# Sorting cell for mixed plastics

## Who needs it, and why
Our recycling plant wants to try sorting mixed plastic pieces by polymer before it changes the main line. The automation team will build one cell, this year's whole volume, and move it between lines.

## What it is
A belt conveyor cell with a dark measuring chamber, a line-scan hyperspectral camera and two delta robots that pick pieces off the moving belt.

## Goals
- Pieces 5 to 60 mm high, in a stream 250 mm wide, at 0.1 m/s or more
- Each robot: a working field at least 500 mm across at belt level; set-down 60 mm outside the belt's front edge, into the plant's own containers
- 20 picks a minute per robot with pieces up to 0.1 kg; single items up to 0.5 kg, moved gently
- An operator works at the cell with screen and keyboard; the keyboard's support bears 50 N at 650 to 750 mm height

## Limits
- In use: 2.7 m long, 1.25 m deep
- Rolls through a doorway 900 x 2000 mm, then stands firm
- 250 kg at most

## It must fit
- 230 V, 16 A socket with earth; 1400 W at most
- Compressed air, 6 bar
- Camera: 110 x 90 x 230 mm, 2.7 kg with lens, two M6 threads 50 mm apart in its back
- 24 inch screen, VESA 100

## Safety and surroundings
- Dry, dusty hall, 10 to 30 °C
- Electrical enclosures IP20
- Emergency stop for everything that moves; one fault must not defeat it
- Arms must not drop when power goes, and must be movable by hand to free someone

## Cost
Middle price. The camera takes the money; the rest should be stock goods and work that local shops can do from one drawing.

# The design

## What the brief asks of the machine

The doorway and the robots' fields set the layout. The 0.5 kg item sets the grip; the pick rate sets the shoulder speed. As only one cell is built, no piece should need a costly tool.

Estimated load on a shoulder: tool and platform 0.35 kg, half the rods 0.15 kg, item 0.5 kg. If one arm carried it all: 1.0 kg x 9.81 x 0.245 m = 2.4 N m, plus 0.4 N m for the arm itself with the upper half of its rods, so about 2.8 N m.

## Everything in a row

| Choice | Taken | Alternative, and why it loses |
|---|---|---|
| Robots | in series, 670 mm apart | Side by side: the motor covers alone span 272 + 262 = 534 mm per robot, so 1068 mm for two against a 900 mm door |
| Cabinet | on the frame's end | Behind: 620 frame + 232 cabinet and board + 60 screen = 912 mm |
| Frame | bolted 40 mm slot profile | Welded steel: every later sensor needs a new hole |
| Grip | 20 mm suction cup on a sprung stem | Fingers: must be turned to each piece's shape, so they need a fourth axis |
| Shoulder | stepper with 20:1 planetary gearbox | The same motor direct: 1.9 N m against 2.8 N m |
| Rod joints | closed ball sockets | Open cups held by springs: a rod's 80 N at 29° pushes 80 x sin 29° = 39 N along the stud, so the springs must always pull harder, and a crash pops them off |

Pieces fall down a 35° chute, which works up to a friction of tan 35° = 0.7. The scan line lies 685 mm before robot 1's centre. Its field begins 275 mm before that centre, so the computer has 410 / 120 = 3.4 s to decide.

## Reaching the belt and the containers

The upper arms are 245 mm long and the forearms 575 mm. At belt level a 550 mm field needs shoulder angles from about 0 to 62° down; the range is 35° up to 80° down. Set-down lies 240 mm in front of the robot's middle, 75 mm outside the belt's edge, and needs 31° up.

From the belt's far edge to set-down a shoulder turns about 69°. At a peak of 180°/s that takes 2 x 69 / 180 = 0.77 s. Two moves and 0.8 s for gripping and releasing make 2.34 s, or 25 full picks a minute.

## Torque, brake and stop

- Half the motor's torque: 0.95 x 20 x 0.9 = 17 N m continuous. All of it: 34 N m peak, below the gearbox's 40 N m.
- 180°/s at the arm is 600 rpm at the motor.
- 10 arcmin of backlash is 0.7 mm at the elbow, which a 20 mm cup tolerates.
- The 1 N m motor brake holds about 20 N m at the arm.
- At 38° up a horn on the clamp meets a polyurethane pad: 34 N m / 0.041 m = 830 N.

Peak torque puts 34 / 0.245 = 139 N across each arm's end. That is 70 N per rod while the rods stand square to the arm, and about 80 N at the field's edge and 88 N at set-down, where they slant. A 12 x 10 mm carbon tube 575 mm long buckles near 1600 N (E = 100 GPa). The upper arm, 30 x 27 mm, sees 139 x 204 / 912 = 31 MPa at the clamp.

## One pick height for every piece

The cup's lip stops 4 mm over the belt and the stem gives way by 70 mm, so pieces from 4 to 74 mm high need no height measurement. A long linear ball bush guides the stem, so a side load doesn't lock it. The cup holds 11 N: 2.2 times the weight of 0.5 kg, which is why such an item must move gently.

## Pieces, materials, processes

| Pieces | Material | Process and what it asks |
|---|---|---|
| Posts, rails, bearers | aluminium 6063-T6 profile | sawn; rails drilled, posts and cross members tapped M8 in the core |
| Robot top and base plates | aluminium 6061-T6, 10 and 12 mm | laser-cut; holes in a jig, the base's bracket holes milled in one set-up |
| Drive brackets, clamps, elbows, platforms | aluminium 6061-T6 | milled |
| Ball studs, sockets, lids | stainless 303, PA6, acetal | turned; sockets also milled |
| Hub shells, motor covers, guards | PA12 | printed in nylon powder, no tool |
| Chamber panels, slider bed | stainless 304, 1.2 and 2 mm | laser-cut; only the exit panel is bent |
| Cabinet, drive boxes | steel DC01, 1.5 and 1 mm | laser, bend, powder coat |
| Camera mount | aluminium A356 | sand cast, milled; 2° draft |
| Shelf, backboard | phenolic laminate, plywood | routed |

The camera mount needs a pattern for a single casting. Milling it from solid may cost less, so both ways must be priced before release.

## Belt and chamber

A stock 0.18 kW motor and 30:1 worm gear turn the 50 mm drum at 45 rpm: pi x 52 x 0.75 = 122 mm/s. Their 25 N m could pull 25 / 0.026 = 960 N, far more than the belt needs, so printed guards close the nips at the belt's edges and follow the rollers at 3 mm. An encoder on the idler triggers the camera.

Two 75 W halogen lamps hang beyond the scan line, away from the feed opening. The chamber takes up about 230 W; at its full 105 m³/h the fan would hold the rise to 6.5 K, and its filter makes that more.

## Wiring and air

Motor leads run down through the hub. Only the 4 mm vacuum tube crosses a robot's joints, in a spiral. The emergency stop and main switch lie in both channels of a safety relay, which drops two contactors. The reset runs through both mirror contacts, so a welded contactor bars a restart. A button on each hub lifts the brakes from the 24 V supply.

## Building and servicing it

Build the lower frame, then set in the conveyor from the bench. Add exit panel, top frame, optics, robots and switch box. Close the chamber, then fit drive boxes, vacuum, cabinet and the operator's station. A robot comes off by four screws, once its leads, its hose and the drive box with its legs are off, and finds its place again on two dowels. Motor covers drop off downward.

## Check against the brief

Not yet in the model that follows: the bay's guards, the containers' support, the release battery and narrower grommets in the drive boxes' floors. All four hold up its release.

| Target | Verdict |
|---|---|
| Pieces 5 to 60 mm, stream 250 mm | met: 4 to 71 mm; chute 297 mm inside |
| Belt 0.1 m/s | met: 0.12 |
| Field 500 mm, set-down 60 mm | met: 550 and 75 |
| 20 picks a minute | 25 calculated; to be tested |
| 0.1 and 0.5 kg | to be tested, 0.5 kg at gentle acceleration |
| Keyboard support | height met: 680 mm, within 650 to 750; 50 N to be tested at the right front corner, since the only prop stands at the left |
| 2.7 x 1.25 m | 2.42 x 1.10 without the guards and the containers' support; to be worked out with them |
| Doorway 900 x 2000 | met: 828 deep with the shelf folded and the guards and the containers' support off, 1627 high |
| Rolls, then stands | met: feet screw in 16 mm and clear the floor by 12 |
| 250 kg | about 180 estimated without guards, containers' support and battery; to be weighed with them |
| 1400 W | shoulders 320, lamps 150, belt 180, 24 V loads 139, screen 25 = 814 W before losses; to be measured |
| Socket, air, camera, screen | met: 16 A plug with earth; 0.5 to 8 bar regulator before 6 bar ejectors; two M6 screws 50 mm apart; four M4 holes on a 100 mm square |
| Dusty hall, 30 °C | to be tested; the cabinet runs at least 13 K warmer, so at 43 °C or more, and the chamber above 36.5 °C. Both must first be compared with what the switchgear and the camera allow |
| IP20 | missed at the slot in each drive box's floor: its grommet leaves 76 x 14 mm open, and the leads fill only a fifth of that and can be pushed aside, with 48 V behind. A grommet with a slot 11 mm wide must take its place; the thickest leads side by side need 6 + 3 = 9 mm. Elsewhere nothing 12.5 mm thick gets in: the drive boxes' hoods reach up beside the rear ledge, where lower sides would leave 15 mm gaps with 48 V behind. The slit under the ledge, 86 - 77 = 9 mm high, lets the fan's air out. In the switch box a split grommet of 6 mm bore fills the 18 mm hole that the USB plug needs, round its 4 mm cable |
| Emergency stop | single faults covered by the circuit; to be tested |
| Arms hold, can be freed | holding met: 20 against 2.8 N m; freeing missed when the mains is off, since the release button needs it. A 24 V battery must then feed the release buttons and nothing else; its size and place have to be worked out, as the cabinet's rails are full |
| Cost | not costed; bought and made pieces have to be priced and the total put to the buyer |

Weak spots: the robot bay has no fence, and the elbows swing past the frame's faces. It needs fixed guards, which must also stop a hand reaching down through the open top, and a door whose two-channel switch drops the safety relay. Their distance from the arms and the openings for belt and containers have to be worked out within the 1.25 m, and they must come off for the doorway. Nothing carries the containers yet; they need a support of their own at the front, which comes off with the guards. The ball joints run dry and their lids need resetting as they wear; how soon, in the hall's dust, has to be found by an endurance run. The lamps' evenness along the scan line, an estimated 13 %, must be measured.

design.py (build123d, millimetres) builds the pieces and their assembly, and ends with product, the parts list, where each made piece names the folder of its shop programs. Its other words: bodies: what moves as one, the first standing still; joins: how the copies of a body hold; joints: a tree, each at 0 in the pose drawn; stops: copies that meet at the end of a range; loops: pins that close a linkage; couples: gears, screws, belts and cables; springs: their two ends; cables: drawn only; order: each copy with the way it comes from, and how far; show: about six seconds of the product at work; bends: pressed aside as the other moves; carries: the load of its use; yearly: how many are made in a year; spec: the ratings, loads, sizes and flows of such a product; drives: what moves each axis; tools: tool points with their payload. Part 1 of 7:

FILE: design.py
"""Plastic sorting cell: a belt, a dark box with a hyperspectral camera, and two delta robots with suction cups."""
import math
from collections import namedtuple
from contextlib import contextmanager

from build123d import *


# ---------------------------------------------------------------- standard sizes
PITCH = {3: 0.5, 4: 0.7, 5: 0.8, 6: 1, 8: 1.25}  # ISO metric coarse
CORE = {3: 2.5, 4: 3.3, 5: 4.2, 6: 5, 8: 6.8}  # tap drills
CLEAR = {3: 3.4, 4: 4.5, 5: 5.5, 6: 6.6, 8: 9}  # clearance holes
CAP_HEAD = {3: (5.5, 3, 2.5), 4: (7, 4, 3), 5: (8.5, 5, 4), 6: (10, 6, 5), 8: (13, 8, 6)}  # ISO 4762: across, high, key
BUTTON_HEAD = {3: (5.7, 1.65, 2), 4: (7.6, 2.2, 2.5), 5: (9.5, 2.75, 3), 6: (10.5, 3.3, 4), 8: (14, 4.4, 5)}  # ISO 7380
SUNK_HEAD = {3: (6.72, 2), 6: (13.44, 4), 8: (17.92, 5)}  # ISO 10642: across, key
HEX_NUT = {4: (7, 3.2), 6: (10, 5.2)}  # ISO 4032: flats, high
THIN_NUT = {5: (8, 2.5), 8: (13, 4)}  # ISO 4035: flats, high
FLANGE_NUT_D, FLANGE_NUT_H = 14.2, 6  # DIN 6923 M6
PAN_HEAD = {2.9: (5.5, 2.4), 4.2: (8, 3.5)}  # tapping screws: across, high
TAPPING_PILOT = {2.9: 2.3, 4.2: 3.3}
CLINCH_HOLE, CLINCH_D, CLINCH_H, CLINCH_SHANK = 5.4, 7.9, 2, 0.9  # self-clinching nut M4
CLINCH_STUD_D, CLINCH_STUD_L = 4, 10  # self-clinching stud M4
WALL_STUD_D, WALL_STUD_L = 6, 25  # self-clinching stud M6
STANDOFF_FLATS, STANDOFF_H = 5.5, 8  # hexagon standoff M3
KEY_W, KEY_SEAT, KEY_WAY = 5, 3, 2.3  # DIN 6885 on a 14 mm shaft: width, depth in the shaft and in the hub
GLAND_HOLE = 16.2  # M16 cable gland
SET_SCREW_NYLON_D = 3  # thread, major diameter
SET_SCREW_NYLON_L = 4  # length with the tip
SET_SCREW_NYLON_PITCH = 0.5  # thread pitch, coarse
SET_SCREW_NYLON_KEY = 1.5  # hexagon socket, across flats
SET_SCREW_NYLON_SOCKET = 1.2  # socket depth
SET_SCREW_NYLON_TIP = 1.5  # tip diameter
SET_SCREW_NYLON_OUT = 0.75  # how far the tip stands out
SET_SCREW_NYLON_IN = 0.8  # how deep the tip sits in the screw
SPRING_PIN_D, SPRING_PIN_L, SPRING_PIN_WALL, SPRING_PIN_CHAMFER, SPRING_PIN_SLOT = 3, 20, 0.6, 0.6, 0.36  # ISO 8752, as fitted
P_CLIP_D, P_CLIP_W, P_CLIP_T, P_CLIP_GRIP, P_CLIP_SCREW, P_CLIP_END = 7, 10, 1.2, 2.6, 11.5, 16.5  # nylon P-clip M4; the last two count from the cable's axis
DRILL_POINT = 0.3  # a 118 degree point, in diameters
LEAD_IN = 0.5
EDGE_BREAK, WINDOW_RIM = 0.3, 200  # pieces too large for the tumbler have their outline broken, and every window with a rim longer than this

# ---------------------------------------------------------------- frame
PROFILE = 40  # slot profile 40 x 40, slot 8
HALF = PROFILE / 2
SLOT_W, SLOT_LIP, SLOT_ROOM, SLOT_DEEP, SLOT_FLOOR = 8.2, 4.5, 20.6, 11.5, 13.6
CORNER_VOID, CORNER_WALL, CORNER_R = 6, 2, 2
CORE_THREAD, CORE_ACCESS = 35, 13.5  # M8 in the core, and the hole that lets its head through the lips
FRAME_L, FRAME_D = 1960, 620
POST_X, RAIL_Y = FRAME_L / 2 - HALF, FRAME_D / 2 - HALF
POST_FOOT, POST_L, POST_THREAD = 40, 1395, 40
POST_TOP = POST_FOOT + POST_L
LOW_Z, TOP_Z = 185, 1255  # the long rails' centre lines
RAIL_L, CROSS_L = FRAME_L - 2 * PROFILE, FRAME_D - 2 * PROFILE
SLEEPER_X = (-690, -290, 565)  # cross rails under the conveyor
GUSSET_T = 4
GUSSET_OUTLINE = ((-20, -20), (100, -20), (100, 20), (20, 60), (-20, 60))
GUSSET_HOLES = ((0, 0), (0, 40), (40, 0), (80, 0))  # two on the post, two on the rail
FOOT_D, FOOT_H, FOOT_PAD, FOOT_STUD = 46, 20, 6, 40  # a foot screws in 16: the castors carry after 4, and it then clears the floor by 12
CASTOR_X, CASTOR_Y = (-545, 795), 262
CASTOR_BAR_W, CASTOR_BAR_T, CASTOR_BAR_SCREWS = 104, 8, 36
CASTOR_PAD_T = 25
CASTOR_D, CASTOR_W, CASTOR_H, CASTOR_TRAIL = 100, 32, 128, 38
CASTOR_PLATE, CASTOR_BOLTS = (100, 85, 3), (80, 60)
CASTOR_AXLE_HEAD = (14, 3)  # across flats, high
CORNER_BRACKET, CORNER_BRACKET_W, CORNER_BRACKET_T = 38, 36, 4

# ---------------------------------------------------------------- delta robots
ROBOT_X, SHOULDER_Z = (-5, 665), 1058
TOOL_AT = ((-44, 74, 614), (623, 86, 545))  # the platforms' centres
AZIMUTHS = (-60, 60, 180)
SHOULDER_R, UPPER_ARM, ELBOW_DROP, FOREARM, PAIR, PLATFORM_R = 102, 245, 18, 575, 72, 36
ARM_UP, ARM_DOWN = 35, 80
BEARER_X = 100  # each side of a robot
BEARER_DOWELS, BIG_DOWEL_D, BIG_DOWEL_L = (-60, 60), 6, 28  # they find the robot's place again
# the next sizes count from the shoulder axes' level: x out along an arm, y along its shoulder axis
BASE_Z, BASE_T, BASE_R = 36, 12, 114
BASE_TOP = BASE_Z + BASE_T
TOP_PLATE, TOP_PLATE_T, TOP_PLATE_BORE = 240, 10, 56
HUB_TOP = TOP_Z - HALF - TOP_PLATE_T - SHOULDER_Z
HUB_H = HUB_TOP - BASE_TOP
HUB_D, HUB_WALL, HUB_FLAT, HUB_FLAT_TURN = 230, 3, 108, 30
HUB_SEAM_W, HUB_SEAM_DEEP = 1, 0.6  # over each arm; the shell is printed in one and the seams are grooves
RECESS_W, RECESS_H, RECESS_AT = 72, 38, 92
COLUMN_D, COLUMN_R, COLUMN_TURN, COLUMN_THREAD = 20, 88, 75, 20
RELEASE_Z, RELEASE_SEAT, RELEASE_D, RELEASE_HOLE = 55, 116, 32, 16.5  # brake release button on the hub
COVER_ROOT, COVER_TIP, COVER_OUT, COVER_NOSE = 19, 272, 146, 72
COVER_KNEE, COVER_HEEL = (-20, 122), 39
COVER_PLAN = ((COVER_OUT, COVER_ROOT), (COVER_OUT, COVER_TIP), (COVER_OUT - COVER_NOSE, COVER_TIP), COVER_KNEE, (COVER_HEEL, COVER_ROOT))
COVER_TOP, COVER_BOTTOM, COVER_WALL, COVER_KEEL_R, COVER_NOSE_R, COVER_EDGE_R = 51.5, -42, 3, 30, 10, 2
COVER_SEAM, COVER_LID_SCREWS = 0.5, ((131, 100), (131, 205), (41, 190))  # the cover drops off under its lid
COVER_SCREWS_OUT, COVER_SCREWS_IN, COVER_SCREW_LOW = (130, 170, 240), (50, 140), 24
WING_WINDOW = ((118, 62), (118, 235), (84, 235), (22, 135), (78, 85), (78, 62))
LEAD_HOLE, LEAD_HOLE_D = (50, 56), 20  # the motor leads rise into the hub
BRACKET_T, BRACKET_IN = 12, 44
BRACKET_OUT = COVER_OUT - COVER_WALL
BRACKET_BOLTS, BRACKET_DOWELS, DOWEL_D, DOWEL_L = (58, 131), (72, 104), 4, 16
DIAMOND_D, DIAMOND_LAND, DIAMOND_FLANK = 3.98, 1, 30  # the inner of the two is a diamond pin: its head lets their distance be 0.04 off, and clocks the bracket within 0.03 degrees
DIAMOND_SHANK, DIAMOND_PRESS = 5, 0.02  # p6 in H7, so it keeps its turn; the base plate lies over its shoulder and shuts it in
GEAR_FACE = COVER_ROOT + BRACKET_T
GEAR_D, GEAR_ROUND, GEAR_L, GEAR_PILOT, GEAR_BOLTS, GEAR_SHAFT, GEAR_SHAFT_L, GEAR_RATIO = 60, 60, 93, 40, 52, 14, 40, 20  # size 60 planetary
NEMA, NEMA_L, NEMA_BOLTS, NEMA_PILOT, NEMA_SHAFT, NEMA_SHAFT_L, NEMA_FLANGE = 56.4, 76, 47.14, 38.1, 8, 21, 5  # NEMA 23
BRAKE_D, BRAKE_L, MOTOR_ENCODER_D, MOTOR_ENCODER_L = 56, 29, 40, 18
HOME_AT, HOME_D, HOME_L, HOME_TIP = (SHOULDER_R, 0), 8, 40, 29  # over the axis: the clamp's cam passes 1 under it and nothing can strike it
HOME_CAM = ((9, 17), (13, 25), (22.5, 17))  # its steep flank trips the switch at about 22 degrees up; the encoder's next index is zero
BUMPER_SEAT, BUMPER = 112, (10, 25, 4)  # on a flat of the base plate's rim: high, wide, thick
STOP_HORN = ((31, 17), (38.7, 26.8))  # this face of the clamp meets the bumper square at 38 degrees up, on a lever of 41: 830 N at peak torque
ARM_D, ARM_BORE, ARM_START, ARM_PIN = 30, 27, 41, 3
CLAMP_W, CLAMP_H, CLAMP_BACK, CLAMP_EAR, CLAMP_EAR_END = 30, 17, 16, 26, 15
CLAMP_SLIT, CLAMP_SCREW_Z, SPIGOT_L, SPIGOT_BORE, BOND = 1.5, -18, 25, 18, 0.1
ELBOW_T, ELBOW_RING, ELBOW_BAR, ELBOW_LIP = 14, 37, 13, 2
ARM_L = UPPER_ARM + ELBOW_T / 2 - ELBOW_LIP - ARM_START
ARM_PINS = ((ARM_START + SPIGOT_L / 2, 30), (UPPER_ARM, 36))  # place and length of the two pins that keep the balls' line parallel to the shoulder axis
BALL_SEAT, BALL_D, BALL_CROWN = 12, 11.94, 5.5
STUD_REACH, STUD_NECK, STUD_COLLAR, STUD_COLLAR_L, STUD_THREAD, STUD_BLEND = 15, 4.5, 8, 5, 8, 1.5
STUD_KEY, STUD_KEY_DEEP = 3, 3.5  # hexagon socket in the crown
STUD_RELIEF, STUD_RELIEF_D = 1.5, 3.9
LUG = PAIR / 2 - STUD_REACH
SOCKET_D, SOCKET_HEAD, SOCKET_TAIL, SOCKET_END_R = 21, 11, 36, 6
SOCKET_MOUTH, SOCKET_RAMP, SOCKET_LID_FACE, SOCKET_FLOOR = 2.7, 16, 7.5, 0.5
LID_D, LID_PITCH, LID_FROM, LID_TO, LID_KEY, LID_THREAD_END, LID_LOCK, LID_BITE = 14, 1, 3, 10, 4, 2.2, 4.8, 0.04
ROD_D, ROD_BORE, ROD_START = 12, 10, 22
ROD_L = FOREARM - 2 * ROD_START
ROD_PIN_Z = (ROD_START + SOCKET_TAIL) / 2
PLATFORM_T, PLATFORM_BAR, PLATFORM_HOLES_R, PLATFORM_HOLE_D = 12, 14, 21.5, 10
STEM_D, STEM_BORE, STEM_TOP, STEM_END, STEM_STROKE = 8, 4, 62, -150, 70  # at the one pick level the stem gives way to pieces from 4 to 74 high
BUSH_D, BUSH_FLANGE, BUSH_FLANGE_T, BUSH_LIP, BUSH_END, BUSH_PLAY, BUSH_FIT, BUSH_SCREWS_R = 18, 32, 5, 2, -12, 1, 0.05, 12.5
BALL_BUSH_D, BALL_BUSH_L, BALL_BUSH_PRESS = 15, 45, 0.06  # long linear ball bush for an 8 mm shaft, LM8LUU: a side load on the cup can't lock the stem
COLLAR_D, COLLAR_L = 16, 8  # DIN 705 for an 8 mm shaft
STEM_SPRING_D, STEM_SPRING_WIRE, STEM_SPRING_FREE, STEM_SPRING_COILS = 10.4, 0.8, 124, 30  # 2.7 N fitted, 12 N at the stroke's end; it lies close round the stem
SLEEVE_D, SLEEVE_BORE, SLEEVE_BEAD_D, SLEEVE_BEAD_L = 14, 11, 16, 7  # it houses the spring's upper end, and its bead ends the stroke
SLEEVE_HEAD_D, SLEEVE_GRIP, SLEEVE_LIP, SLEEVE_WAY = 18, 6, 2, 8.5  # pressed on the ball bush's end
CUP_D, CUP_H, CUP_HEX_H, PORT_L = 20, 9, 3, 4.5
CUP_LIP = STEM_END - CUP_HEX_H - CUP_H

# ---------------------------------------------------------------- conveyor
CONVEYOR_Y, BELT_TOP, BELT_W, BELT_T = -5, 300, 320, 2
DRUM_X, IDLER_X = -875, 1015
ROLLER_D, ROLLER_BORE, ROLLER_L, ROLLER_SEAT, ROLLER_SEAT_L, ROLLER_PRESS = 50, 44, 334, 45, 22, 0.09
ROLLER_END_D, ROLLER_TAPER = 49.4, 70  # the crown that keeps the belt in the middle
ROLLER_Z = BELT_TOP - BELT_T - ROLLER_D / 2
BELT_FLAP_X, BELT_SEAM = (35, 160), (2, 0.6)  # the edges of the flap over the belt's lace; wide, deep
BED_T, BED_SCREWS_X, BED_OVER = 2, (-840, -280, 280, 840), 14  # it reaches over the nip guards through the end plates' whole travel
SIDE_X, SIDE_L, SIDE_Y = (DRUM_X + IDLER_X) / 2, IDLER_X - DRUM_X - 2 * PROFILE, 170
SIDE_Z, SIDE_FACE = BELT_TOP - BELT_T - BED_T - HALF, SIDE_Y + HALF
TIE_X, TIE_L = (-700, 0, 700), 2 * SIDE_Y - PROFILE
END_PLATE_T, END_PLATE_H, END_PLATE_NOSE, END_PLATE_TAIL, END_PLATE_BORE = 8, 46, 40, 140, 22
END_SCREWS, END_SLOT_Y, END_TRAVEL = (-95, -120), SIDE_Z - ROLLER_Z, 6
NIP_GAP, NIP_H, NIP_UNDER, NIP_TIP, NIP_SCREWS = 3, 45, 40, -18.5, ((-28, -16), (-28, 16))  # the guards move with the rollers, so the gap stays
BEARING_BORE, BEARING_RING, BEARING_W, BEARING_BOLTS, BEARING_FOOT = 15, 22, 17, 53, 5.5  # KFL002
STUB_PLUG, STUB_FLANGE, STUB_SHOULDER, STUB_FIT = 20, 3, 19, 0.01
STUB_SEAT = SIDE_FACE + END_PLATE_T + 1 - ROLLER_L / 2  # from the tube's end to the bearing
STUB_END = STUB_SEAT + BEARING_W
WORM_Y, WORM_W, WORM_HUB, WORM_CENTRES, WORM_FLANGE_Z, WORM_BOLTS, WORM_RATIO = 251, 58, 63, 30, 74, 65, 30  # size 030
DRIVE_SEAT, DRIVE_KEY_L = WORM_Y - WORM_HUB / 2 - ROLLER_L / 2, 25
DRIVE_END = DRIVE_SEAT + WORM_HUB - 1
TORQUE_ARM_T, TORQUE_ARM_R = 4, 42
ENCODER_D, ENCODER_L, ENCODER_SHAFT, ENCODER_PILOT, ENCODER_BOLTS, ENCODER_PIN = 44, 36, 6, 20, 30, 9
ENCODER_BRACKET_T, ENCODER_BRACKET_W, ENCODER_RISER, ENCODER_WEB = 3, 44, -71, 43
ENCODER_DOWELS, ENCODER_DOWEL_L = ((-131, -14), (-87, -14)), 10  # they carry the bracket along with the end plate
ENCODER_SLOT = (6, 4.2)  # the dowel far from the encoder stands in a slot of the bracket, which takes up the scatter of their distance
COUPLING_D, COUPLING_L, COUPLING_SCREWS = 19, 20, (-6, 6)
GUARD_D, GUARD_BORE, GUARD_L = 40, 22, 21
TENSION_X, TENSION_BLOCK, JACK_AT = 845, (16, 28, 12), (11, 5)
STAND_W, STAND_T, STAND_H, STAND_FOOT, STAND_HOLES = 40, 3, 88, 70, (26, 52)
STAND_RIB_TOP, STAND_RIB_GAP = 16, 1  # the rib is bent from the upright, and ends just over the cross rail

# ---------------------------------------------------------------- dark box and optics
SHEET = 1.2
DARK_LEFT, DARK_RIGHT, DARK_LOW, DARK_TOP = -FRAME_L / 2, -400, 175, TOP_Z - HALF
EXIT_FLANGE, EXIT_LEDGE, EXIT_W, EXIT_TOP = 26, 40, 440, 380
FLANGE_SCREW_X, FLANGE_SCREWS_Z = DARK_RIGHT - 15, (258, 625, 790, 980)
EXIT_SCREWS_Y, EXIT_SCREWS_Z = 285, (280, 780)  # in the exit panel's face
POST_SCREWS_Z, FEED_SCREWS_Z = (275, 560, 850), (215, 250, 285, 700, 1150)
KEEPER_X, KEEPER, KEEPER_SCREWS = CASTOR_X[0], (94, 54, 3), 66
CREASE_LOW, CREASE_TOP, CREASE_W, CREASE_DEEP = 270, 965, 1.5, 0.3  # the cross-break is engraved, since bends can't cross
ROOF_W, ROOF_HOLE, ROOF_SCREWS_Y, ROOF_BRACKET_X = CROSS_L - 2, (-490, 215), 200, DARK_RIGHT - 22
GROMMET_HOLE, GROMMET_BORE = 30, 24
CHUTE_W, CHUTE_H, CHUTE_OUT, CHUTE_IN, CHUTE_SLOPE, CHUTE_Z, CHUTE_DROP = 300, 50, 170, 185, 35, 440, 28  # pieces slide up to a friction of 0.7
CHUTE_R, CHUTE_BOLT, STAY_OUT, STAY_ROOT, STAY_TIP = 10, -110, 223, (264, 462), (357, 452)  # the stays: their reach, and their ends' heights
FEED_WINDOW = (387, 480)  # it admits 71 over the chute's floor, and the exit passes 80
DARK_FAN_AT, DARK_FAN, DARK_FAN_HOLE, DARK_FAN_DEEP = (-800, 1070), 204, 177, 80  # in the rear panel; it blows in past the camera, and the air leaves by the belt's openings
SCAN_X, MAST_Y, MAST_L, LAMP_BAR_L, LAMP_BAR_Y = -690, 110, 500, 400, -50  # all that stands in the dark box
LAMP_BAR_X, LAMP_Z = SCAN_X + PROFILE, 755  # across the belt, on the mast's side away from the feed: the hot lamps hang over 400 from the window
LAMP_Y, LAMP_DROP, LAMP_REACH, LAMP_TILT = 130, 22, 70, 17  # one to each side of the belt's middle, aimed at the scan line, which they light evenly within 13 %
LAMP_BRACKET_W, LAMP_BRACKET_T, LAMP_D, LAMP_L = 40, 3, 64, 70
CAMERA, CAMERA_Z, LENS_D, LENS_L, CAMERA_SCREWS = (110, 90, 230), 985, 52, 70, 50
C_MOUNT, C_MOUNT_PITCH, C_MOUNT_L = 25.4, 0.794, 4  # C mount, 1"-32
MOUNT_FOOT, MOUNT_BOSS, MOUNT_H, MOUNT_DRAFT, MOUNT_BOLTS = (76, 150, 13), (66, 70), 48, 2, 116
MOUNT_END = 73  # this end of the foot is milled, where the casting's runner was
DOVETAIL_W, DOVETAIL_DEEP, DOVETAIL_ANGLE, DOVETAIL_PLAY, SHOE_L, SHOE_LAND = 44, 9, 60, 0.1, 90, 3
MOUNT_DROP = 20  # the mount's middle under the camera's: the shoe rests on a pin at the dovetail's lower end
SHOE_T = MAST_Y - HALF - CONVEYOR_Y - CAMERA[1] / 2 - MOUNT_H + DOVETAIL_DEEP
DARK_DUCT_AT, MOTOR_CLIPS_X = (-252, 490), (-480, -580)  # inside the exit panel, and inside the front rail
SLEEPER_TIES_Y, LAMP_TIES_Y, MAST_TIES_Z = (-170, 0, 170), (-200, -60, 50), (870, 1050)

# ---------------------------------------------------------------- operator's station
FRONT = -FRAME_D / 2 - SHEET  # the front panel's outside
SCREEN_X, SCREEN_Z, SCREEN, SCREEN_HUMP, SCREEN_CHIN, SCREEN_GAP, VESA = -690, 1086, (548, 358, 16), 26, 20, 1.5, 100  # VESA 100, M4
SCREEN_BACK, SCREEN_BRACKET_W, SCREEN_BRACKET_T, SCREEN_BRACKET_SCREWS = -328, 130, 3, 80
SHELF_TOP, SHELF_T, SHELF_LEFT, SHELF_RIGHT, SHELF_FRONT, SHELF_LIFT, SHELF_FOLD = 680, 6, -980, -405, -690, 5, 82.4
HINGE_X, HINGE_L, HINGE_D, HINGE_OFF, HINGE_LEAF = (-905, -460), 50, 8, 10, 1.5
HINGE_Y, HINGE_Z = FRONT - HINGE_OFF, SHELF_TOP - SHELF_T / 2
SHELF_BACK = HINGE_Y - 5.5
HINGE_FIXED_HOLES, HINGE_MOVING_HOLES = ((-17, -18), (17, -18)), (-17, -29)  # x and z on the panel; y on the shelf
PROP_X, PROP_Y, PROP_D, PROP_WALL, PROP_SPLAY, PROP_DROP, PROP_HEAD = -930, -660, 16, 1, 4, 20, 8
SADDLE_X, CLEVIS_SCREWS, CLEVIS_BASE, CLEVIS_CHEEK, CLEVIS_H, CLEVIS_PLAY = -425, 38, 6, 5, 50, 0.3
CLEVIS_HALF, CLEVIS_HEEL, CLEVIS_WALL = 14, 36, 8  # a kick of 50 N on the prop's foot stresses the wall that stops it to 17 MPa
CLIP_W, CLIP_T, CLIP_GRIP, CLIP_WAIST = 12, 0.5, 0.2, 12.6  # tool clip for a 16 mm tube; it lets go at about 14 N
PROP_Z, FERRULE_D = SHELF_TOP - SHELF_T - PROP_DROP, 24
PROP_L = round((PROP_Z - FERRULE_D / 2) / math.cos(math.radians(PROP_SPLAY)), 1)  # from the pivot to the ferrule's centre
KEYBOARD_AT, KEYBOARD, KEY_PITCH = (-730, -447), (452, 182, 14), 19
SWITCH_BOX, SWITCH_BOX_Z, SWITCH_BOX_WALL, SWITCH_FACE_LAP, SWITCH_X = (55, 160, 220), 1120, 3, 18, 28
SWITCH_SCREWS, SWITCH_BOX_FIXINGS, SWITCH_CABLE = ((6, -104), (49, -104), (6, 104), (49, 104)), ((50, -80), (110, 80)), (28, 85)
SWITCH_CABLE_HOLE, SWITCH_USB_HOLE, SWITCH_USB_BORE, SWITCH_USB_Z, SWITCH_STRIP_Z, SWITCH_POLES = 16, 18, 6, 62, -15, 14  # a USB plug passes its hole, and a split grommet then fills it round the cable
SWITCH_Z = {"main": 86, "start": 52, "hold": 18, "reset": -16, "data": -54, "service": -84}
KEYBOARD_PLUG_D, KEYBOARD_PLUG_L = 10, 34
STOP_Z, STOP_BOX, STOP_BASE, STOP_H, STOP_SCREWS, STOP_HEAD, STOP_TRAVEL = 1322, 72, 40, 80, 50, 40, 5
TOWER_D, TOWER_NECK, TOWER_BASE, TOWER_TIER, TOWER_CAP = 40, 16, 65, 34, 9
DOME_X, DOME_BASE, DOME_COLLAR, DOME_D, DOME_SCREWS = 502, (84, 64, 29), 36, 84, 50
DOME_TAB_W, DOME_TAB_H, DOME_TAB_T = 26, 8, 3  # the base's round tab in the collar's front

# ---------------------------------------------------------------- board, cabinet, drive boxes, trunking
BOARD_X, BOARD_T, BOARD_LOW, BOARD_SCREWS_Z, BOARD_HOLE, BOARD_HOLE_D = FRAME_L / 2, 12, 655, (700, 1045, 1390), (25, 815), 44
BOARD_SLEEVE_D, BOARD_WASHER_D, BOARD_WASHER_T, BOARD_SLEEVE_PLAY = 14, 22, 2, 0.5  # the screws clamp steel sleeves, not the wood
BOARD_PIN_Z, BOARD_PIN_D, BOARD_PIN_L, BOARD_PIN_PLAY = 870, 8, 40, 0.2  # the board hangs on a dowel in each post: 135 N, 1.4 MPa on the wood
CABINET_AT, CABINET, CABINET_T, CABINET_LIP = (BOARD_X + BOARD_T, -15, 1095), (200, 500, 480), 1.5, 18  # deep, wide, high
CABINET_BOLTS, PLATE_STUDS = (410, 380), (360, 390)  # studs in the cabinet's back: outward through the board, inward for the mounting plate
MOUNTING_PLATE, MOUNTING_PLATE_T, MOUNTING_GAP = (450, 420), 2, 10
DIN_W, DIN_H, DIN_T, DIN_L, DIN_Z, DIN_SCREWS = 35, 7.5, 1, 445, (110, -75), 400  # EN 60715
PLATE_EARTH, FLOOR_EARTH, DOOR_EARTH, FRAME_EARTH_Z = (-150, -190), (150, -110), (-170, -190), 150
EARTH_BAR, EARTH_BAR_AT, EARTH_BAR_SCREWS, EARTH_WAYS, EARTH_PITCH = (160, 10, 10), (-10, -185), 144, 12, 10
LUG_T, LUG_D, LUG_BARREL = 0.8, 5.6, (7, 15)
FILTER, FILTER_HOLE, FILTER_T, FILTER_DEEP, FILTER_FAN_DEEP, FILTER_X, FILTER_Z = 116, 92, 10, 15, 45, 105, 175  # in the cabinet's rear side
CABINET_GLANDS = {  # what leaves where: out from the board, and across
    "belt motor": (45, -215), "lamp 1": (75, -215), "stop": (105, -215), "socket strip": (135, -215), "lamp 2": (45, -180), "trigger": (75, -180), "belt encoder": (105, -180), "earth": (135, -180),
    "robot 1": (135, -15), "robot 2": (105, -15), "switch box": (75, -15), "screen power": (135, 22), "camera power": (105, 22), "box fan": (75, 22), "mains": (75, 175),
}
ENTRY_AT, ENTRY, ENTRY_HOLE, ENTRY_SCREWS, ENTRY_PITCH = (90, 75), (98, 58, 17), (65, 36), (83, 32), (21, 18)  # split entry frame for the leads with moulded plugs
ENTRY_LEADS = ("screen video", "dome", "camera data", "usb", "robot 1 data", "robot 2 data")
STRIP_AT, PLUG_AT = (1085, -240, 562), (1010, 285, 465)  # where they hang on their cords
DOOR_SEAL_T, DOOR_GAP, DOOR_DEEP, DOOR_HINGE_Z, DOOR_HINGE_D, DOOR_HINGE_L, DOOR_SWING = 4, 2.5, 18, 215, 10, 40, 209
LOCK_Y, LOCK_CAM = 205, 36
BOX, BOX_T, BOX_Y, BOX_LEGS, BOX_FEET = (144, 300, 77), 1, -15, 50, (128, 180)
BOX_COAT_ROOM = 0.2  # between the tray's flanges and the hood, for the powder on both
BOX_STEP, BOX_STEP_L, BOX_SIDE, BOX_SCREWS_Y, BOX_SCREW_Z = 10, 32, 16, 100, 10
BOX_FAN, BOX_GLAND, BOX_TERMINAL, BOX_KNOB_X, BOX_SLOT = (-42, 38), (15, 50), (46, 32), -35, (21, 80, 18)
FAN, FAN_T, FAN_SCREWS, VENT_PITCH, VENT_W, VENT_LENGTHS = 40, 10, 32, 7, 3, (20, 32, 36, 32, 20)
POLE_PITCH, BOX_POLES, STRIP_END = 7, 4, 5  # barrier strips; their screws stand so far beyond the poles
DRIVER, DRIVER_Y, DRIVER_SCREWS = (116, 69, 27), (-100, -26, 68), 107
PCB, PCB_T, PCB_Z, PCB_SCREWS = (124, 62), 1.6, 38, (116, 54)
PCB_PLUGS = {  # the middle of each socket on the motion board
    "home 1": (-42, 23), "home 2": (-30, 23), "home 3": (-18, 23), "brake 1": (-6, 23), "brake 2": (4, 23), "brake 3": (14, 23), "release": (26, 23), "valve": (41, 23),
    "step 1": (-40, -21), "step 2": (-14, -21), "step 3": (12, -21), "fan": (30, -21), "supply": (42, -21), "data": (-36, 1),
}
LONG_TRUNKING, SHORT_TRUNKING, TRUNKING_WALL = (990, 40, 25), (400, 25, 20), 1.2  # long, wide, deep
TRUNKING_X, POST_TRUNKING_Z = (335, 207), 432
BOARD_TRUNKING = (((185, 1058), 20), ((-124, 1023), -27))  # middle, and lean from upright

# ---------------------------------------------------------------- vacuum
HOSE_MAST_X, HOSE_MAST_L, EJECTOR_Z = -115, 490, 1110
EJECTOR, EJECTOR_SCREWS = (136, 90, 36), ((-10, 36), (58, 36))
EJECTOR_PORTS = {"vacuum": (-1, -30, 4), "air": (1, 3, 6), "valve": (1, 21, 3)}  # which end, where across it, and the hose or lead that it grips
INLET, INLET_Z, INLET_SCREWS = (24, 76, 30), 1010, 60
SPIRAL_R, SPIRAL_PITCH, SPIRAL_TURNS = 16, 6, 8
HOSE_TAB_W, HOSE_TAB_T, HOSE_TAB_REACH, HOSE_TAB_Z = 26, 3, 50, 985  # it holds the spiral's fixed end on the robot's side of mast or boom
BOOM_TAB_TURN = 115  # from the boom's line: the hose passes between two pairs of forearms
UNION_D, UNION_PITCH, UNION_FLATS, UNION_HEAD, UNION_BARREL, UNION_COLLAR, UNION_SEAT, UNION_NUT = 12, 1, 14, 4, 18, 3, 11, (15, 2.5)  # bulkhead union for 4 mm tube
TIE_W, TIE_T, ARM_TIE, RAIL_TIE_ROOM = 7.6, 1.4, 75, 8
RAIL_TIES_X, FRONT_TIE_X, POST_TIES_Z = (-250, 420), -394, (330, 428)
BOOM_T, BOOM_AT, BOOM_ARM_SLOPE, BOOM_SLOPE, BOOM_SCREWS_Z = 6, (743, 741), -10, 42, (689, 726)
BOOM_SPACER, BOOM_SPACER_SCREWS = (40, 108, 50), 88  # it keeps the boom 10 behind the forearms' farthest swing
BOOM_OUTLINE = ((980, 671), (980, 744), (855, 744), (849, 732), (676, 762), (673, 744), (849, 713), (876, 671))
BOOM_ROD_D, BOOM_ROD_L, BOOM_RODS, BOOM_BLOCK, BOOM_BLOCKS = 8, 340, 22, (20, 36, 15), (-172, 0, 148)


# ================================================================ shared features
X, Y, Z = Vector(1, 0, 0), Vector(0, 1, 0), Vector(0, 0, 1)
UP, DOWN = (Align.CENTER, Align.CENTER, Align.MIN), (Align.CENTER, Align.CENTER, Align.MAX)
Drilled = namedtuple("Drilled", "at along d depth tap thread sink ream pitch", defaults=(0, 0, 0, 0, 0))


def spot(at, z=Z, x=None):
    """A place with its z axis, and its x axis where that matters."""
    z = Vector(z).normalized()
    x = Vector(x) if x is not None else (X if abs(z.X) < 0.9 else Y)
    return Plane(Vector(at), x - z * x.dot(z), z).location


def polar(r, degrees):
    return r * math.cos(math.radians(degrees)), r * math.sin(math.radians(degrees))


def turned(point, degrees):
    return Vector(point).rotate(Axis.Z, degrees)


def grid(dx, dy):
    return [(i * dx / 2, j * dy / 2) for i in (-1, 1) for j in (-1, 1)]


def tapped(at, along, m, thread):
    """A metric thread of that length, drilled three pitches deeper."""
    return Drilled(at, along, CORE[m], thread + 3 * PITCH[m], m, thread)


def pin_hole(at, along, d, depth):
    """Drilled, and reamed H7 for a dowel."""
    return Drilled(at, along, d - 0.2, depth, ream=d)


def drill(holes):
    """Takes drilled, tapped, reamed and countersunk holes out of the part that is being built."""
    for hole in holes:
        way, r = Vector(hole.along).normalized(), (hole.ream or hole.d) / 2
        mouth = Plane(Vector(hole.at), z_dir=way)
        cuts = [Solid.make_cylinder(r, hole.depth, mouth), Solid.make_cone(hole.d / 2, 0, DRILL_POINT * hole.d, mouth.offset(hole.depth))]
        if hole.tap:
            cuts.append(Solid.make_cylinder(hole.tap / 2, hole.thread, mouth))
        if hole.sink:
            cuts.append(Solid.make_cone(hole.sink / 2, 0, hole.sink / 2, mouth))
        for cut in cuts:
            add(cut, mode=Mode.SUBTRACT)


def section(points, plane=Plane.XZ, blends=()):
    """A closed outline; blends are (corner, radius)."""
    with BuildSketch(plane) as outline:
        with BuildLine():
            Polyline(*points, close=True)
        make_face()
        for corner, radius in blends:
            fillet(outline.vertices().sort_by_distance((*corner, 0))[0], radius)
    return outline.sketch


def flange(start, end, out, up, height, t, r=None):
    """A square bend and its leg along an edge of a sheet's outer face: the flat ran toward out, the leg rises to height along up."""
    r, start, run = r or t, Vector(start), Vector(end) - Vector(start)
    with BuildSketch(Plane(start, out, Vector(out).cross(up))) as leg:
        with Locations((0, r + t)):
            Circle(r + t)
            Circle(r, mode=Mode.SUBTRACT)
        Rectangle(r + t, r + t, align=(Align.MIN, Align.MIN), mode=Mode.INTERSECT)
        with Locations((r, r + t)):
            Rectangle(t, height - r - t, align=(Align.MIN, Align.MIN))
    return Solid.extrude(leg.sketch.face(), run)


def block(x, y, z, mode=Mode.ADD):
    """A box between limits."""
    with Locations((min(x), min(y), min(z))):
        Box(abs(x[1] - x[0]), abs(y[1] - y[0]), abs(z[1] - z[0]), align=(Align.MIN,) * 3, mode=mode)


def barrel(d, z0, z1, mode=Mode.ADD, at=(0, 0)):
    """A cylinder along z between limits."""
    with Locations((*at, min(z0, z1))):
        Cylinder(d / 2, abs(z1 - z0), align=UP, mode=mode)


def hexagon(flats, z0, z1, mode=Mode.ADD):
    with BuildSketch(Plane.XY.offset(z0)) as outline:
        RegularPolygon(flats / 2, 6, major_radius=False)
    extrude(outline.sketch, amount=z1 - z0, dir=Z, mode=mode)


def rims(face):
    """A face's outline, then its windows."""
    return [face.outer_wire(), *[wire for wire in face.inner_wires() if wire.length > WINDOW_RIM]]


def break_edges(piece, axis=Axis.Z):
    """Breaks the rims of the first and the last face, along that axis, of the part that is being built."""
    faces = piece.faces().sort_by(axis)
    chamfer([edge for face in (faces[0], faces[-1]) for wire in rims(face) for edge in wire.edges()], EDGE_BREAK)


def thread(d, start, end, male=False, pitch=None):
    return {"male": male, "d": d, "pitch": pitch or PITCH[d], "from": list(start), "to": list(end)}


# ================================================================ fasteners
def make_cap_screw(d, length):
    across, high, key = CAP_HEAD[d]
    with BuildPart() as screw:
        barrel(across, 0, high)
        barrel(d, -length, 0)
        chamfer(screw.edges().group_by(Axis.Z)[0], 0.1 * d)
        hexagon(key, 0.45 * high, high, Mode.SUBTRACT)
    return screw.part


def make_button_screw(d, length):
    across, high, key = BUTTON_HEAD[d]
    with BuildPart() as screw:
        with BuildSketch(Plane.XZ):
            with BuildLine():
                Polyline((0.6 * key, high), (0, high), (0, -length), (0.4 * d, -length), (d / 2, 0.1 * d - length), (d / 2, 0), (across / 2, 0), (across / 2, 0.15 * high))
                RadiusArc((across / 2, 0.15 * high), (0.6 * key, high), -0.6 * across)
            make_face()
        revolve(axis=Axis.Z)
        hexagon(key, 0.4 * high, high, Mode.SUBTRACT)
    return screw.part


def make_sunk_screw(d, length):
    across, key = SUNK_HEAD[d]
    with BuildPart() as screw:
        revolve(section([(0, 0), (across / 2, 0), (d / 2, (d - across) / 2), (d / 2, 0.1 * d - length), (0.4 * d, -length), (0, -length)]), Axis.Z)
        hexagon(key, -0.44 * d, 0, Mode.SUBTRACT)
    return screw.part


def make_tapping_screw(d, length):
    across, high = PAN_HEAD[d]
    with BuildPart() as screw:
        revolve(section([(0, high), (0.32 * across, high), (across / 2, 0.55 * high), (across / 2, 0), (d / 2, 0), (d / 2, 0.8 * d - length), (0.1 * d, -length), (0, -length)]), Axis.Z)
        with Locations((0, 0, high)), PolarLocations(0, 2, 0, 180):
            Box(0.5 * across, 0.2 * d, high, mode=Mode.SUBTRACT)  # cross recess
    return screw.part


def make_set_screw(d, length):
    with BuildPart() as screw:
        barrel(d, -length, 0)
        chamfer(screw.edges().group_by(Axis.Z)[0], 0.12 * d)
        hexagon(d / 2, -d / 2, 0, Mode.SUBTRACT)
    return screw.part


def make_set_screw_nylon_screw():
    up = (Align.CENTER, Align.CENTER, Align.MIN)
    with BuildPart() as screw:
        with Locations((0, 0, SET_SCREW_NYLON_OUT)):
            Cylinder(SET_SCREW_NYLON_D / 2, SET_SCREW_NYLON_L - SET_SCREW_NYLON_OUT, align=up)
        chamfer(screw.edges().filter_by(GeomType.CIRCLE), 0.6 * SET_SCREW_NYLON_PITCH)
        with Locations((0, 0, SET_SCREW_NYLON_OUT)):
            Cylinder(SET_SCREW_NYLON_TIP / 2, SET_SCREW_NYLON_IN, align=up, mode=Mode.SUBTRACT)
        with BuildSketch(Plane.XY.offset(SET_SCREW_NYLON_L)):
            RegularPolygon(SET_SCREW_NYLON_KEY / 2, 6, major_radius=False)
        extrude(amount=-SET_SCREW_NYLON_SOCKET, mode=Mode.SUBTRACT)
    return screw.part


def make_set_screw_nylon_tip():
    with BuildPart() as tip:
        Cylinder(SET_SCREW_NYLON_TIP / 2, SET_SCREW_NYLON_OUT + SET_SCREW_NYLON_IN, align=(Align.CENTER, Align.CENTER, Align.MIN))
        chamfer(tip.edges().sort_by(Axis.Z)[0], 0.08 * SET_SCREW_NYLON_TIP)
    return tip.part


def make_nut(d):
    flats, high = HEX_NUT[d]
    with BuildPart() as nut:
        hexagon(flats, 0, high)
        Hole(d / 2)
    return nut.part


def make_lock_nut():
    with BuildPart() as nut:
        add(make_nut(4))
        barrel(6.2, HEX_NUT[4][1], 5)  # nylon insert
        Hole(2)
    return nut.part


def make_thin_nut(d):
    flats, high = THIN_NUT[d]
    with BuildPart() as nut:
        hexagon(flats, 0, high)
        Hole(d / 2)
    return nut.part


def make_flange_nut():
    with BuildPart() as nut:
        hexagon(HEX_NUT[6][0], 0, FLANGE_NUT_H)
        revolve(section([(0, 0), (FLANGE_NUT_D / 2, 0), (FLANGE_NUT_D / 2, 1.1), (4.5, 2.2), (0, 2.2)]), Axis.Z)
        Hole(3)
    return nut.part


def make_sleeve(outside, bore, length):
    """Washers, spacers, tubes and rings."""
    with BuildPart() as sleeve:
        barrel(outside, 0, length)
        Hole(bore / 2)
    return sleeve.part


def make_slot_nut(d):
    long, wide, thick, bevel, neck = 19, 7.8, 5, 2.5, 2.2  # hammer nut for slot 8
    with BuildPart() as nut:
        extrude(section([(-long / 2, 0), (-long / 2, bevel - thick), (bevel - long / 2, -thick), (long / 2 - bevel, -thick), (long / 2, bevel - thick), (long / 2, 0)], Plane.YZ), amount=wide / 2, both=True)
        for size, amount, mode in ((long, -thick, Mode.INTERSECT), (wide, neck, Mode.ADD)):
            with BuildSketch() as plan:
                Rectangle(wide, size)
                fillet([v for v in plan.vertices() if v.X * v.Y > 0], wide / 2)  # two round corners let it turn a quarter
            extrude(amount=amount, mode=mode)
        Hole(d / 2)
    return nut.part


def make_clinch_nut():
    with BuildPart() as nut:
        barrel(CLINCH_D, 0, CLINCH_H)
        barrel(CLINCH_HOLE, -CLINCH_SHANK, 0)
        Hole(2)
    return nut.part


def make_clinch_stud(d, length):
    with BuildPart() as stud:
        barrel(d, 0, length)
        chamfer(stud.edges().group_by(Axis.Z)[-1], 0.45)
    return stud.part


def make_dowel(d, length):
    with BuildPart() as pin:
        barrel(d, 0, length)
        chamfer(pin.edges().filter_by(GeomType.CIRCLE), 0.1 * d)
    return pin.part


def make_diamond_pin():
    """A thicker shank under a head that bears on two lands, toward +y and -y, and is relieved along x."""
    slope = math.tan(math.radians(DIAMOND_FLANK))
    waist = (DIAMOND_LAND + slope * math.sqrt(DIAMOND_D**2 - DIAMOND_LAND**2)) / 2
    with BuildPart() as pin:
        barrel(DIAMOND_D, DOWEL_L / 2, DOWEL_L)
        chamfer(pin.edges().group_by(Axis.Z)[-1], LEAD_IN)
        extrude(section([(waist, 0), (0, waist / slope), (-waist, 0), (0, -waist / slope)], Plane.XY), amount=DOWEL_L, dir=Z, mode=Mode.INTERSECT)
        barrel(DIAMOND_SHANK + DIAMOND_PRESS, 0, DOWEL_L / 2)
        chamfer(pin.edges().group_by(Axis.Z)[0], LEAD_IN)
    return pin.part


def make_spring_pin():
    """Its slot faces -y."""
    with BuildPart() as pin:
        barrel(SPRING_PIN_D, -SPRING_PIN_L, 0)
        chamfer(pin.edges().filter_by(GeomType.CIRCLE), SPRING_PIN_CHAMFER, SPRING_PIN_WALL / 2)
        Hole(SPRING_PIN_D / 2 - SPRING_PIN_WALL)
        block((-SPRING_PIN_SLOT / 2, SPRING_PIN_SLOT / 2), (-SPRING_PIN_D, 0), (-SPRING_PIN_L, 0), Mode.SUBTRACT)
    return pin.part


def make_p_clip():
    """Drawn closed on its cable, which runs along y."""
    with BuildPart() as clip:
        with BuildSketch(Plane.XZ):
            Rectangle(P_CLIP_END, P_CLIP_GRIP, align=(Align.MIN, Align.MIN))
            with Locations((0, P_CLIP_T + P_CLIP_D / 2)):
                Circle(P_CLIP_T + P_CLIP_D / 2)
                Circle(P_CLIP_D / 2, mode=Mode.SUBTRACT)
            with Locations((0, P_CLIP_T)):
                Rectangle(P_CLIP_END, P_CLIP_GRIP - 2 * P_CLIP_T, align=(Align.MIN, Align.MIN), mode=Mode.SUBTRACT)
        extrude(amount=P_CLIP_W / 2, both=True)
        with Locations((P_CLIP_SCREW, 0)):
            Hole(CLEAR[4] / 2)
    return clip.part


# ================================================================ frame
def profile_outline():
    """The corners of the slot profile's section, and of its four corner voids."""
    knee = HALF - SLOT_DEEP + (SLOT_ROOM - SLOT_FLOOR) / 2
    slot = [(SLOT_W / 2, HALF), (SLOT_W / 2, HALF - SLOT_LIP), (SLOT_ROOM / 2, HALF - SLOT_LIP), (SLOT_ROOM / 2, knee), (SLOT_FLOOR / 2, HALF - SLOT_DEEP)]
    side = [(HALF, HALF), *slot, *[(-u, v) for u, v in reversed(slot)]]
    void = [(HALF - CORNER_WALL - CORNER_VOID / 2 + u * CORNER_VOID / 2, HALF - CORNER_WALL - CORNER_VOID / 2 + v * CORNER_VOID / 2) for u, v in ((1, 1), (-1, 1), (-1, -1), (1, -1))]
    quarters = [lambda u, v: (u, v), lambda u, v: (-v, u), lambda u, v: (-u, -v), lambda u, v: (v, -u)]
    return [turn(*p) for turn in quarters for p in side], [[turn(*p) for p in void] for turn in quarters]


def slot_profile(length, holes, broken=False):
    outline, voids = profile_outline()
    with BuildPart() as bar:
        with BuildSketch(Plane.YZ):
            add(section(outline, Plane.XY, [(corner, CORNER_R) for corner in grid(PROFILE, PROFILE)]))
            for void in voids:
                Polygon(*void, align=None, mode=Mode.SUBTRACT)
            Circle(CORE[8] / 2, mode=Mode.SUBTRACT)
        extrude(amount=length / 2, both=True)
        drill(holes)
        if broken:
            break_edges(bar, Axis.X)
    return bar.part


def end_threads(length, deep=CORE_THREAD):
    return [tapped((-way * length / 2, 0, 0), (way, 0, 0), 8, deep) for way in (1, -1)]


def through_core(x, along, m=8):
    """A screw across a profile: its head passes the lips and bears on the slot's floor."""
    face = tuple(X * x - along * HALF)
    return [Drilled(face, tuple(along), CORE_ACCESS, SLOT_LIP + 1), Drilled(face, tuple(along), CLEAR[m], PROFILE + 1)]


BEARERS = [x + side * BEARER_X for x in ROBOT_X for side in (-1, 1)]
POST_HOLES, CROSS_HOLES = end_threads(POST_L, POST_THREAD), end_threads(CROSS_L)
POST_HOLES += [pin_hole((BOARD_PIN_Z - POST_FOOT - POST_L / 2, 0, HALF), (0, 0, -1), BOARD_PIN_D, PROFILE - SLOT_DEEP + 1)]  # through both webs; all four posts are drilled alike
BEARER_HOLES = CROSS_HOLES + [hole for way in (-1, 1) for hole in through_core(way * BEARER_X, -Z, 6)]
BEARER_HOLES += [Drilled((x, 0, -HALF), (0, 0, 1), BIG_DOWEL_D + 0.1, HALF - 1) for x in BEARER_DOWELS]
LOW_RAIL_HOLES = [hole for x in SLEEPER_X for hole in through_core(x, Y)]
FRONT_RAIL_HOLES = [hole for x in BEARERS for hole in through_core(x, Y)]
REAR_RAIL_HOLES = [hole for x in BEARERS for hole in through_core(x, -Y)] + through_core(HOSE_MAST_X, -Z)
CASTOR_BAR_HOLES = [tapped((x, side * CASTOR_Y + y, 0), (0, 0, 1), 8, CASTOR_BAR_T + 3) for side in (-1, 1) for x, y in grid(*CASTOR_BOLTS)]
CASTOR_BAR_HOLES += [Drilled((x, y, 0), (0, 0, 1), CLEAR[6], CASTOR_BAR_T + 1, sink=SUNK_HEAD[6][0]) for x, y in grid(CASTOR_BAR_SCREWS, 2 * RAIL_Y)]
CASTOR_PAD_HOLES = [Drilled((x, y, 0), (0, 0, 1), CLEAR[8], CASTOR_PAD_T + 1) for x, y in grid(*CASTOR_BOLTS)]


def make_post(broken=True):
    return slot_profile(POST_L, POST_HOLES, broken)


def make_low_rail():
    return slot_profile(RAIL_L, LOW_RAIL_HOLES)


def make_front_top_rail():
    return slot_profile(RAIL_L, FRONT_RAIL_HOLES)


def make_rear_top_rail():
    return slot_profile(RAIL_L, REAR_RAIL_HOLES)


def make_cross_rail():
    return slot_profile(CROSS_L, CROSS_HOLES)


def make_robot_bearer():
    return slot_profile(CROSS_L, BEARER_HOLES)

def make_gusset():
    with BuildPart() as plate:
        with BuildSketch() as outline:
            Polygon(*GUSSET_OUTLINE, align=None)
            fillet(outline.vertices(), 3)
            with Locations(*GUSSET_HOLES):
                Circle(CLEAR[6] / 2, mode=Mode.SUBTRACT)
        extrude(amount=GUSSET_T / 2, both=True)
    return plate.part


def make_castor_bar(broken=True):
    with BuildPart() as bar:
        with BuildSketch():
            RectangleRounded(CASTOR_BAR_W, FRAME_D, 4)
        extrude(amount=CASTOR_BAR_T)
        drill(CASTOR_BAR_HOLES)
        if broken:
            break_edges(bar)
    return bar.part


def make_castor_pad():
    with BuildPart() as pad:
        Box(*CASTOR_PLATE[:2], CASTOR_PAD_T, align=UP)
        drill(CASTOR_PAD_HOLES)
    return pad.part


def make_foot():
    with BuildPart() as foot:
        revolve(section([(0, FOOT_PAD), (FOOT_D / 2, FOOT_PAD), (FOOT_D / 2, FOOT_H - 8), (8, FOOT_H - 4), (0, FOOT_H - 4)], blends=[((FOOT_D / 2, FOOT_H - 8), 4)]), Axis.Z)
        hexagon(10, FOOT_H - 4, FOOT_H)
        barrel(8, FOOT_H, FOOT_H + FOOT_STUD)
    return foot.part


def make_foot_pad():
    with BuildPart() as pad:
        barrel(FOOT_D, 0, FOOT_PAD)
        fillet(pad.edges().group_by(Axis.Z)[0], 2)
    return pad.part


CASTOR_AXLE = (CASTOR_TRAIL, 0, CASTOR_D / 2 - CASTOR_H)
CASTOR_RACE, CASTOR_CROWN, CASTOR_FORK, CASTOR_PIN = 64, -13, 34, 10


def make_castor_plate():
    with BuildPart() as plate:
        Box(*CASTOR_PLATE, align=DOWN)
        fillet(plate.edges().filter_by(Axis.Z), 7)
        with GridLocations(*CASTOR_BOLTS, 2, 2):
            Hole(CLEAR[8] / 2)
        barrel(CASTOR_RACE - 8, -CASTOR_PLATE[2], -8)  # upper race
        barrel(CASTOR_PIN, 0, CASTOR_CROWN - 3)  # king pin
        barrel(CASTOR_PIN + 8, CASTOR_CROWN - 2.6, CASTOR_CROWN - 5)
    return plate.part


def make_castor_fork():
    x, _, z = CASTOR_AXLE
    with BuildPart() as fork:
        side = [(-CASTOR_RACE / 2, CASTOR_CROWN), (x + 26, CASTOR_CROWN), (x + 26, CASTOR_CROWN - 14), (x + 12, z - 12), (x - 12, z - 12), (-CASTOR_RACE / 2, CASTOR_CROWN - 12)]
        extrude(section(side, blends=[(side[3], 10), (side[4], 10)]), amount=CASTOR_FORK / 2 + 2.5, both=True)
        block((-CASTOR_D, CASTOR_D), (-CASTOR_FORK / 2, CASTOR_FORK / 2), (-CASTOR_H, CASTOR_CROWN - 2.5), Mode.SUBTRACT)
        pedal = [(x + 24, CASTOR_CROWN), (x + 46, CASTOR_CROWN - 8), (x + 72, CASTOR_CROWN - 18), (x + 71, CASTOR_CROWN - 21), (x + 45, CASTOR_CROWN - 11), (x + 24, CASTOR_CROWN - 3)]
        extrude(section(pedal), amount=CASTOR_FORK / 2 - 2, both=True)
        barrel(CASTOR_RACE, CASTOR_CROWN, -8)  # lower race
        barrel(CASTOR_PIN + 0.2, 0, CASTOR_CROWN - 3, Mode.SUBTRACT)
        with Locations(spot(CASTOR_AXLE, Y)):
            Cylinder(CASTOR_PIN / 2, CASTOR_FORK + 5)
        with BuildSketch(*[Plane(Vector(CASTOR_AXLE) + Y * side * (CASTOR_FORK + 5) / 2, X, Y * side) for side in (-1, 1)]):
            RegularPolygon(CASTOR_AXLE_HEAD[0] / 2, 6, major_radius=False)  # the axle's head and its nut
        extrude(amount=CASTOR_AXLE_HEAD[1])
    return fork.part


def make_castor_wheel():
    with BuildPart() as wheel:
        Cylinder(0.42 * CASTOR_D, CASTOR_W - 4)
        Cylinder(0.42 * CASTOR_D + 2, 10)  # the rib that holds the tyre
        Cylinder(CASTOR_PIN + 1, CASTOR_FORK - 0.4)
        Hole(CASTOR_PIN / 2 + 0.1)
    return wheel.part


def make_castor_tyre():
    with BuildPart() as tyre:
        Cylinder(CASTOR_D / 2, CASTOR_W)
        fillet(tyre.edges().filter_by(GeomType.CIRCLE), 5)
        Hole(0.42 * CASTOR_D)
        Cylinder(0.42 * CASTOR_D + 2, 10, mode=Mode.SUBTRACT)
    return tyre.part


# ================================================================ delta robot: base
def inset(plan, by):
    """A convex plan, drawn in by so much at each side."""
    corners = [Vector(p) for p in plan]
    lines = [(a + Z.cross(b - a).normalized() * step, (b - a).normalized()) for a, b, step in zip(corners, corners[1:] + corners[:1], by)]
    return [tuple(p + u * ((q - p).cross(v).Z / u.cross(v).Z))[:2] for (p, u), (q, v) in zip(lines[-1:] + lines, lines)]


COVER_ROOM = inset(COVER_PLAN, (COVER_WALL,) * 4 + (-1,))
WING_PLAN = inset(COVER_PLAN, (COVER_WALL, COVER_WALL + COVER_NOSE_R, COVER_WALL, COVER_WALL + 1, 0))
FLANK = (Vector(COVER_KNEE) - Vector(COVER_PLAN[2])).normalized()  # along the cover's slanted side, from the nose
# the covers' screws: where each meets the cover's outside, and the way in
COVER_SCREWS = [(Vector(COVER_OUT, y, BASE_Z + BASE_T / 2), -X) for y in COVER_SCREWS_OUT]
COVER_SCREWS += [(Vector(*COVER_PLAN[2], BASE_Z + BASE_T / 2) + FLANK * s, Z.cross(FLANK)) for s in COVER_SCREWS_IN]
COVER_SCREW_BRACKET = (Vector(COVER_OUT, COVER_ROOT + BRACKET_T / 2, COVER_SCREW_LOW), -X)
BRACKET_Y = COVER_ROOT + BRACKET_T / 2
COLUMNS = [polar(COLUMN_R, COLUMN_TURN + turn) for turn in AZIMUTHS]


def thrice(x, y):
    return [tuple(turned((x, y), turn))[:2] for turn in AZIMUTHS]


BASE_BOLTS = [p for x in BRACKET_BOLTS for p in thrice(x, BRACKET_Y)]
BASE_DOWELS = [p for x in BRACKET_DOWELS for p in thrice(x, BRACKET_Y)]
BASE_JIG_HOLES = [Drilled((*p, 0), (0, 0, 1), CLEAR[8], BASE_T + 1, sink=SUNK_HEAD[8][0]) for p in COLUMNS]
BASE_JIG_HOLES += [tapped(tuple(turned(at + way * COVER_WALL - Z * BASE_Z, turn)), tuple(turned(way, turn)), 3, 9) for turn in AZIMUTHS for at, way in COVER_SCREWS]
BASE_JIG_HOLES += [tapped((*p, BASE_T), (0, 0, -1), 3, 7) for screw in COVER_LID_SCREWS for p in thrice(*screw)]


def make_base_plate():
    with BuildPart() as plate:
        with BuildSketch() as outline:
            Circle(BASE_R)
            with PolarLocations(BUMPER_SEAT, 3, AZIMUTHS[0]):
                Rectangle(BASE_R, BASE_R, align=(Align.MIN, Align.CENTER), mode=Mode.SUBTRACT)
            for turn in AZIMUTHS:
                Polygon(*WING_PLAN, align=None, rotation=turn)
            fillet(outline.vertices().filter_by(lambda v: math.hypot(v.X, v.Y) > BASE_R + 20), 6)
            fillet(outline.vertices().filter_by(lambda v: abs(math.hypot(v.X, v.Y) - BASE_R) < 1), 6)
            for turn in AZIMUTHS:
                add(section(WING_WINDOW, Plane.XY, [(p, 8) for p in WING_WINDOW]).rotate(Axis.Z, turn), mode=Mode.SUBTRACT)
        extrude(amount=BASE_T)
        with Locations(*thrice(*LEAD_HOLE)):
            Hole(LEAD_HOLE_D / 2)
        with Locations(*thrice(*HOME_AT)):
            Hole(HOME_D / 2)  # M8 x 1
        with Locations(*BASE_DOWELS):
            Hole(DOWEL_D / 2)
        drill([Drilled((*p, BASE_T), -Z, CLEAR[6], BASE_T, sink=SUNK_HEAD[6][0]) for p in BASE_BOLTS])
        drill(BASE_JIG_HOLES)
    return plate.part


TOP_PLATE_HOLES = [Drilled((*p, TOP_PLATE_T), (0, 0, -1), CLEAR[8], TOP_PLATE_T + 1, sink=SUNK_HEAD[8][0]) for p in COLUMNS]
TOP_PLATE_HOLES += [tapped((*p, TOP_PLATE_T), (0, 0, -1), 6, TOP_PLATE_T + 2) for p in grid(2 * BEARER_X, 2 * BEARER_X)]
TOP_PLATE_HOLES += [pin_hole((BEARER_X, y, TOP_PLATE_T), (0, 0, -1), BIG_DOWEL_D, TOP_PLATE_T + 2) for y in BEARER_DOWELS]
TOP_PLATE_HOLES += [tapped((*p, TOP_PLATE_T), (0, 0, -1), 4, TOP_PLATE_T + 2) for p in grid(*BOX_FEET)]


def make_top_plate():
    with BuildPart() as plate:
        with BuildSketch():
            RectangleRounded(TOP_PLATE, TOP_PLATE, 15)
            Circle(TOP_PLATE_BORE / 2, mode=Mode.SUBTRACT)
        extrude(amount=TOP_PLATE_T)
        drill(TOP_PLATE_HOLES)
    return plate.part


def make_hub_column():
    with BuildPart() as column:
        barrel(COLUMN_D, 0, HUB_H)
        chamfer(column.edges().filter_by(GeomType.CIRCLE), LEAD_IN)
        drill([tapped((0, 0, 0), Z, 8, COLUMN_THREAD), tapped((0, 0, HUB_H), -Z, 8, COLUMN_THREAD)])
    return column.part


def hub_body(wall):
    """The hub's outside, or with a wall its room: a drum with three flats, each recessed at its foot."""
    with BuildPart() as drum:
        barrel(HUB_D - 2 * wall, 0, HUB_H)
        with PolarLocations(0, 3, AZIMUTHS[0] + HUB_FLAT_TURN):
            block((HUB_FLAT - wall, HUB_D), (-HUB_D, HUB_D), (0, HUB_H), Mode.SUBTRACT)
            block((RECESS_AT - wall, HUB_D), (-RECESS_W / 2 - wall, RECESS_W / 2 + wall), (0, RECESS_H + wall), Mode.SUBTRACT)
    return drum.part
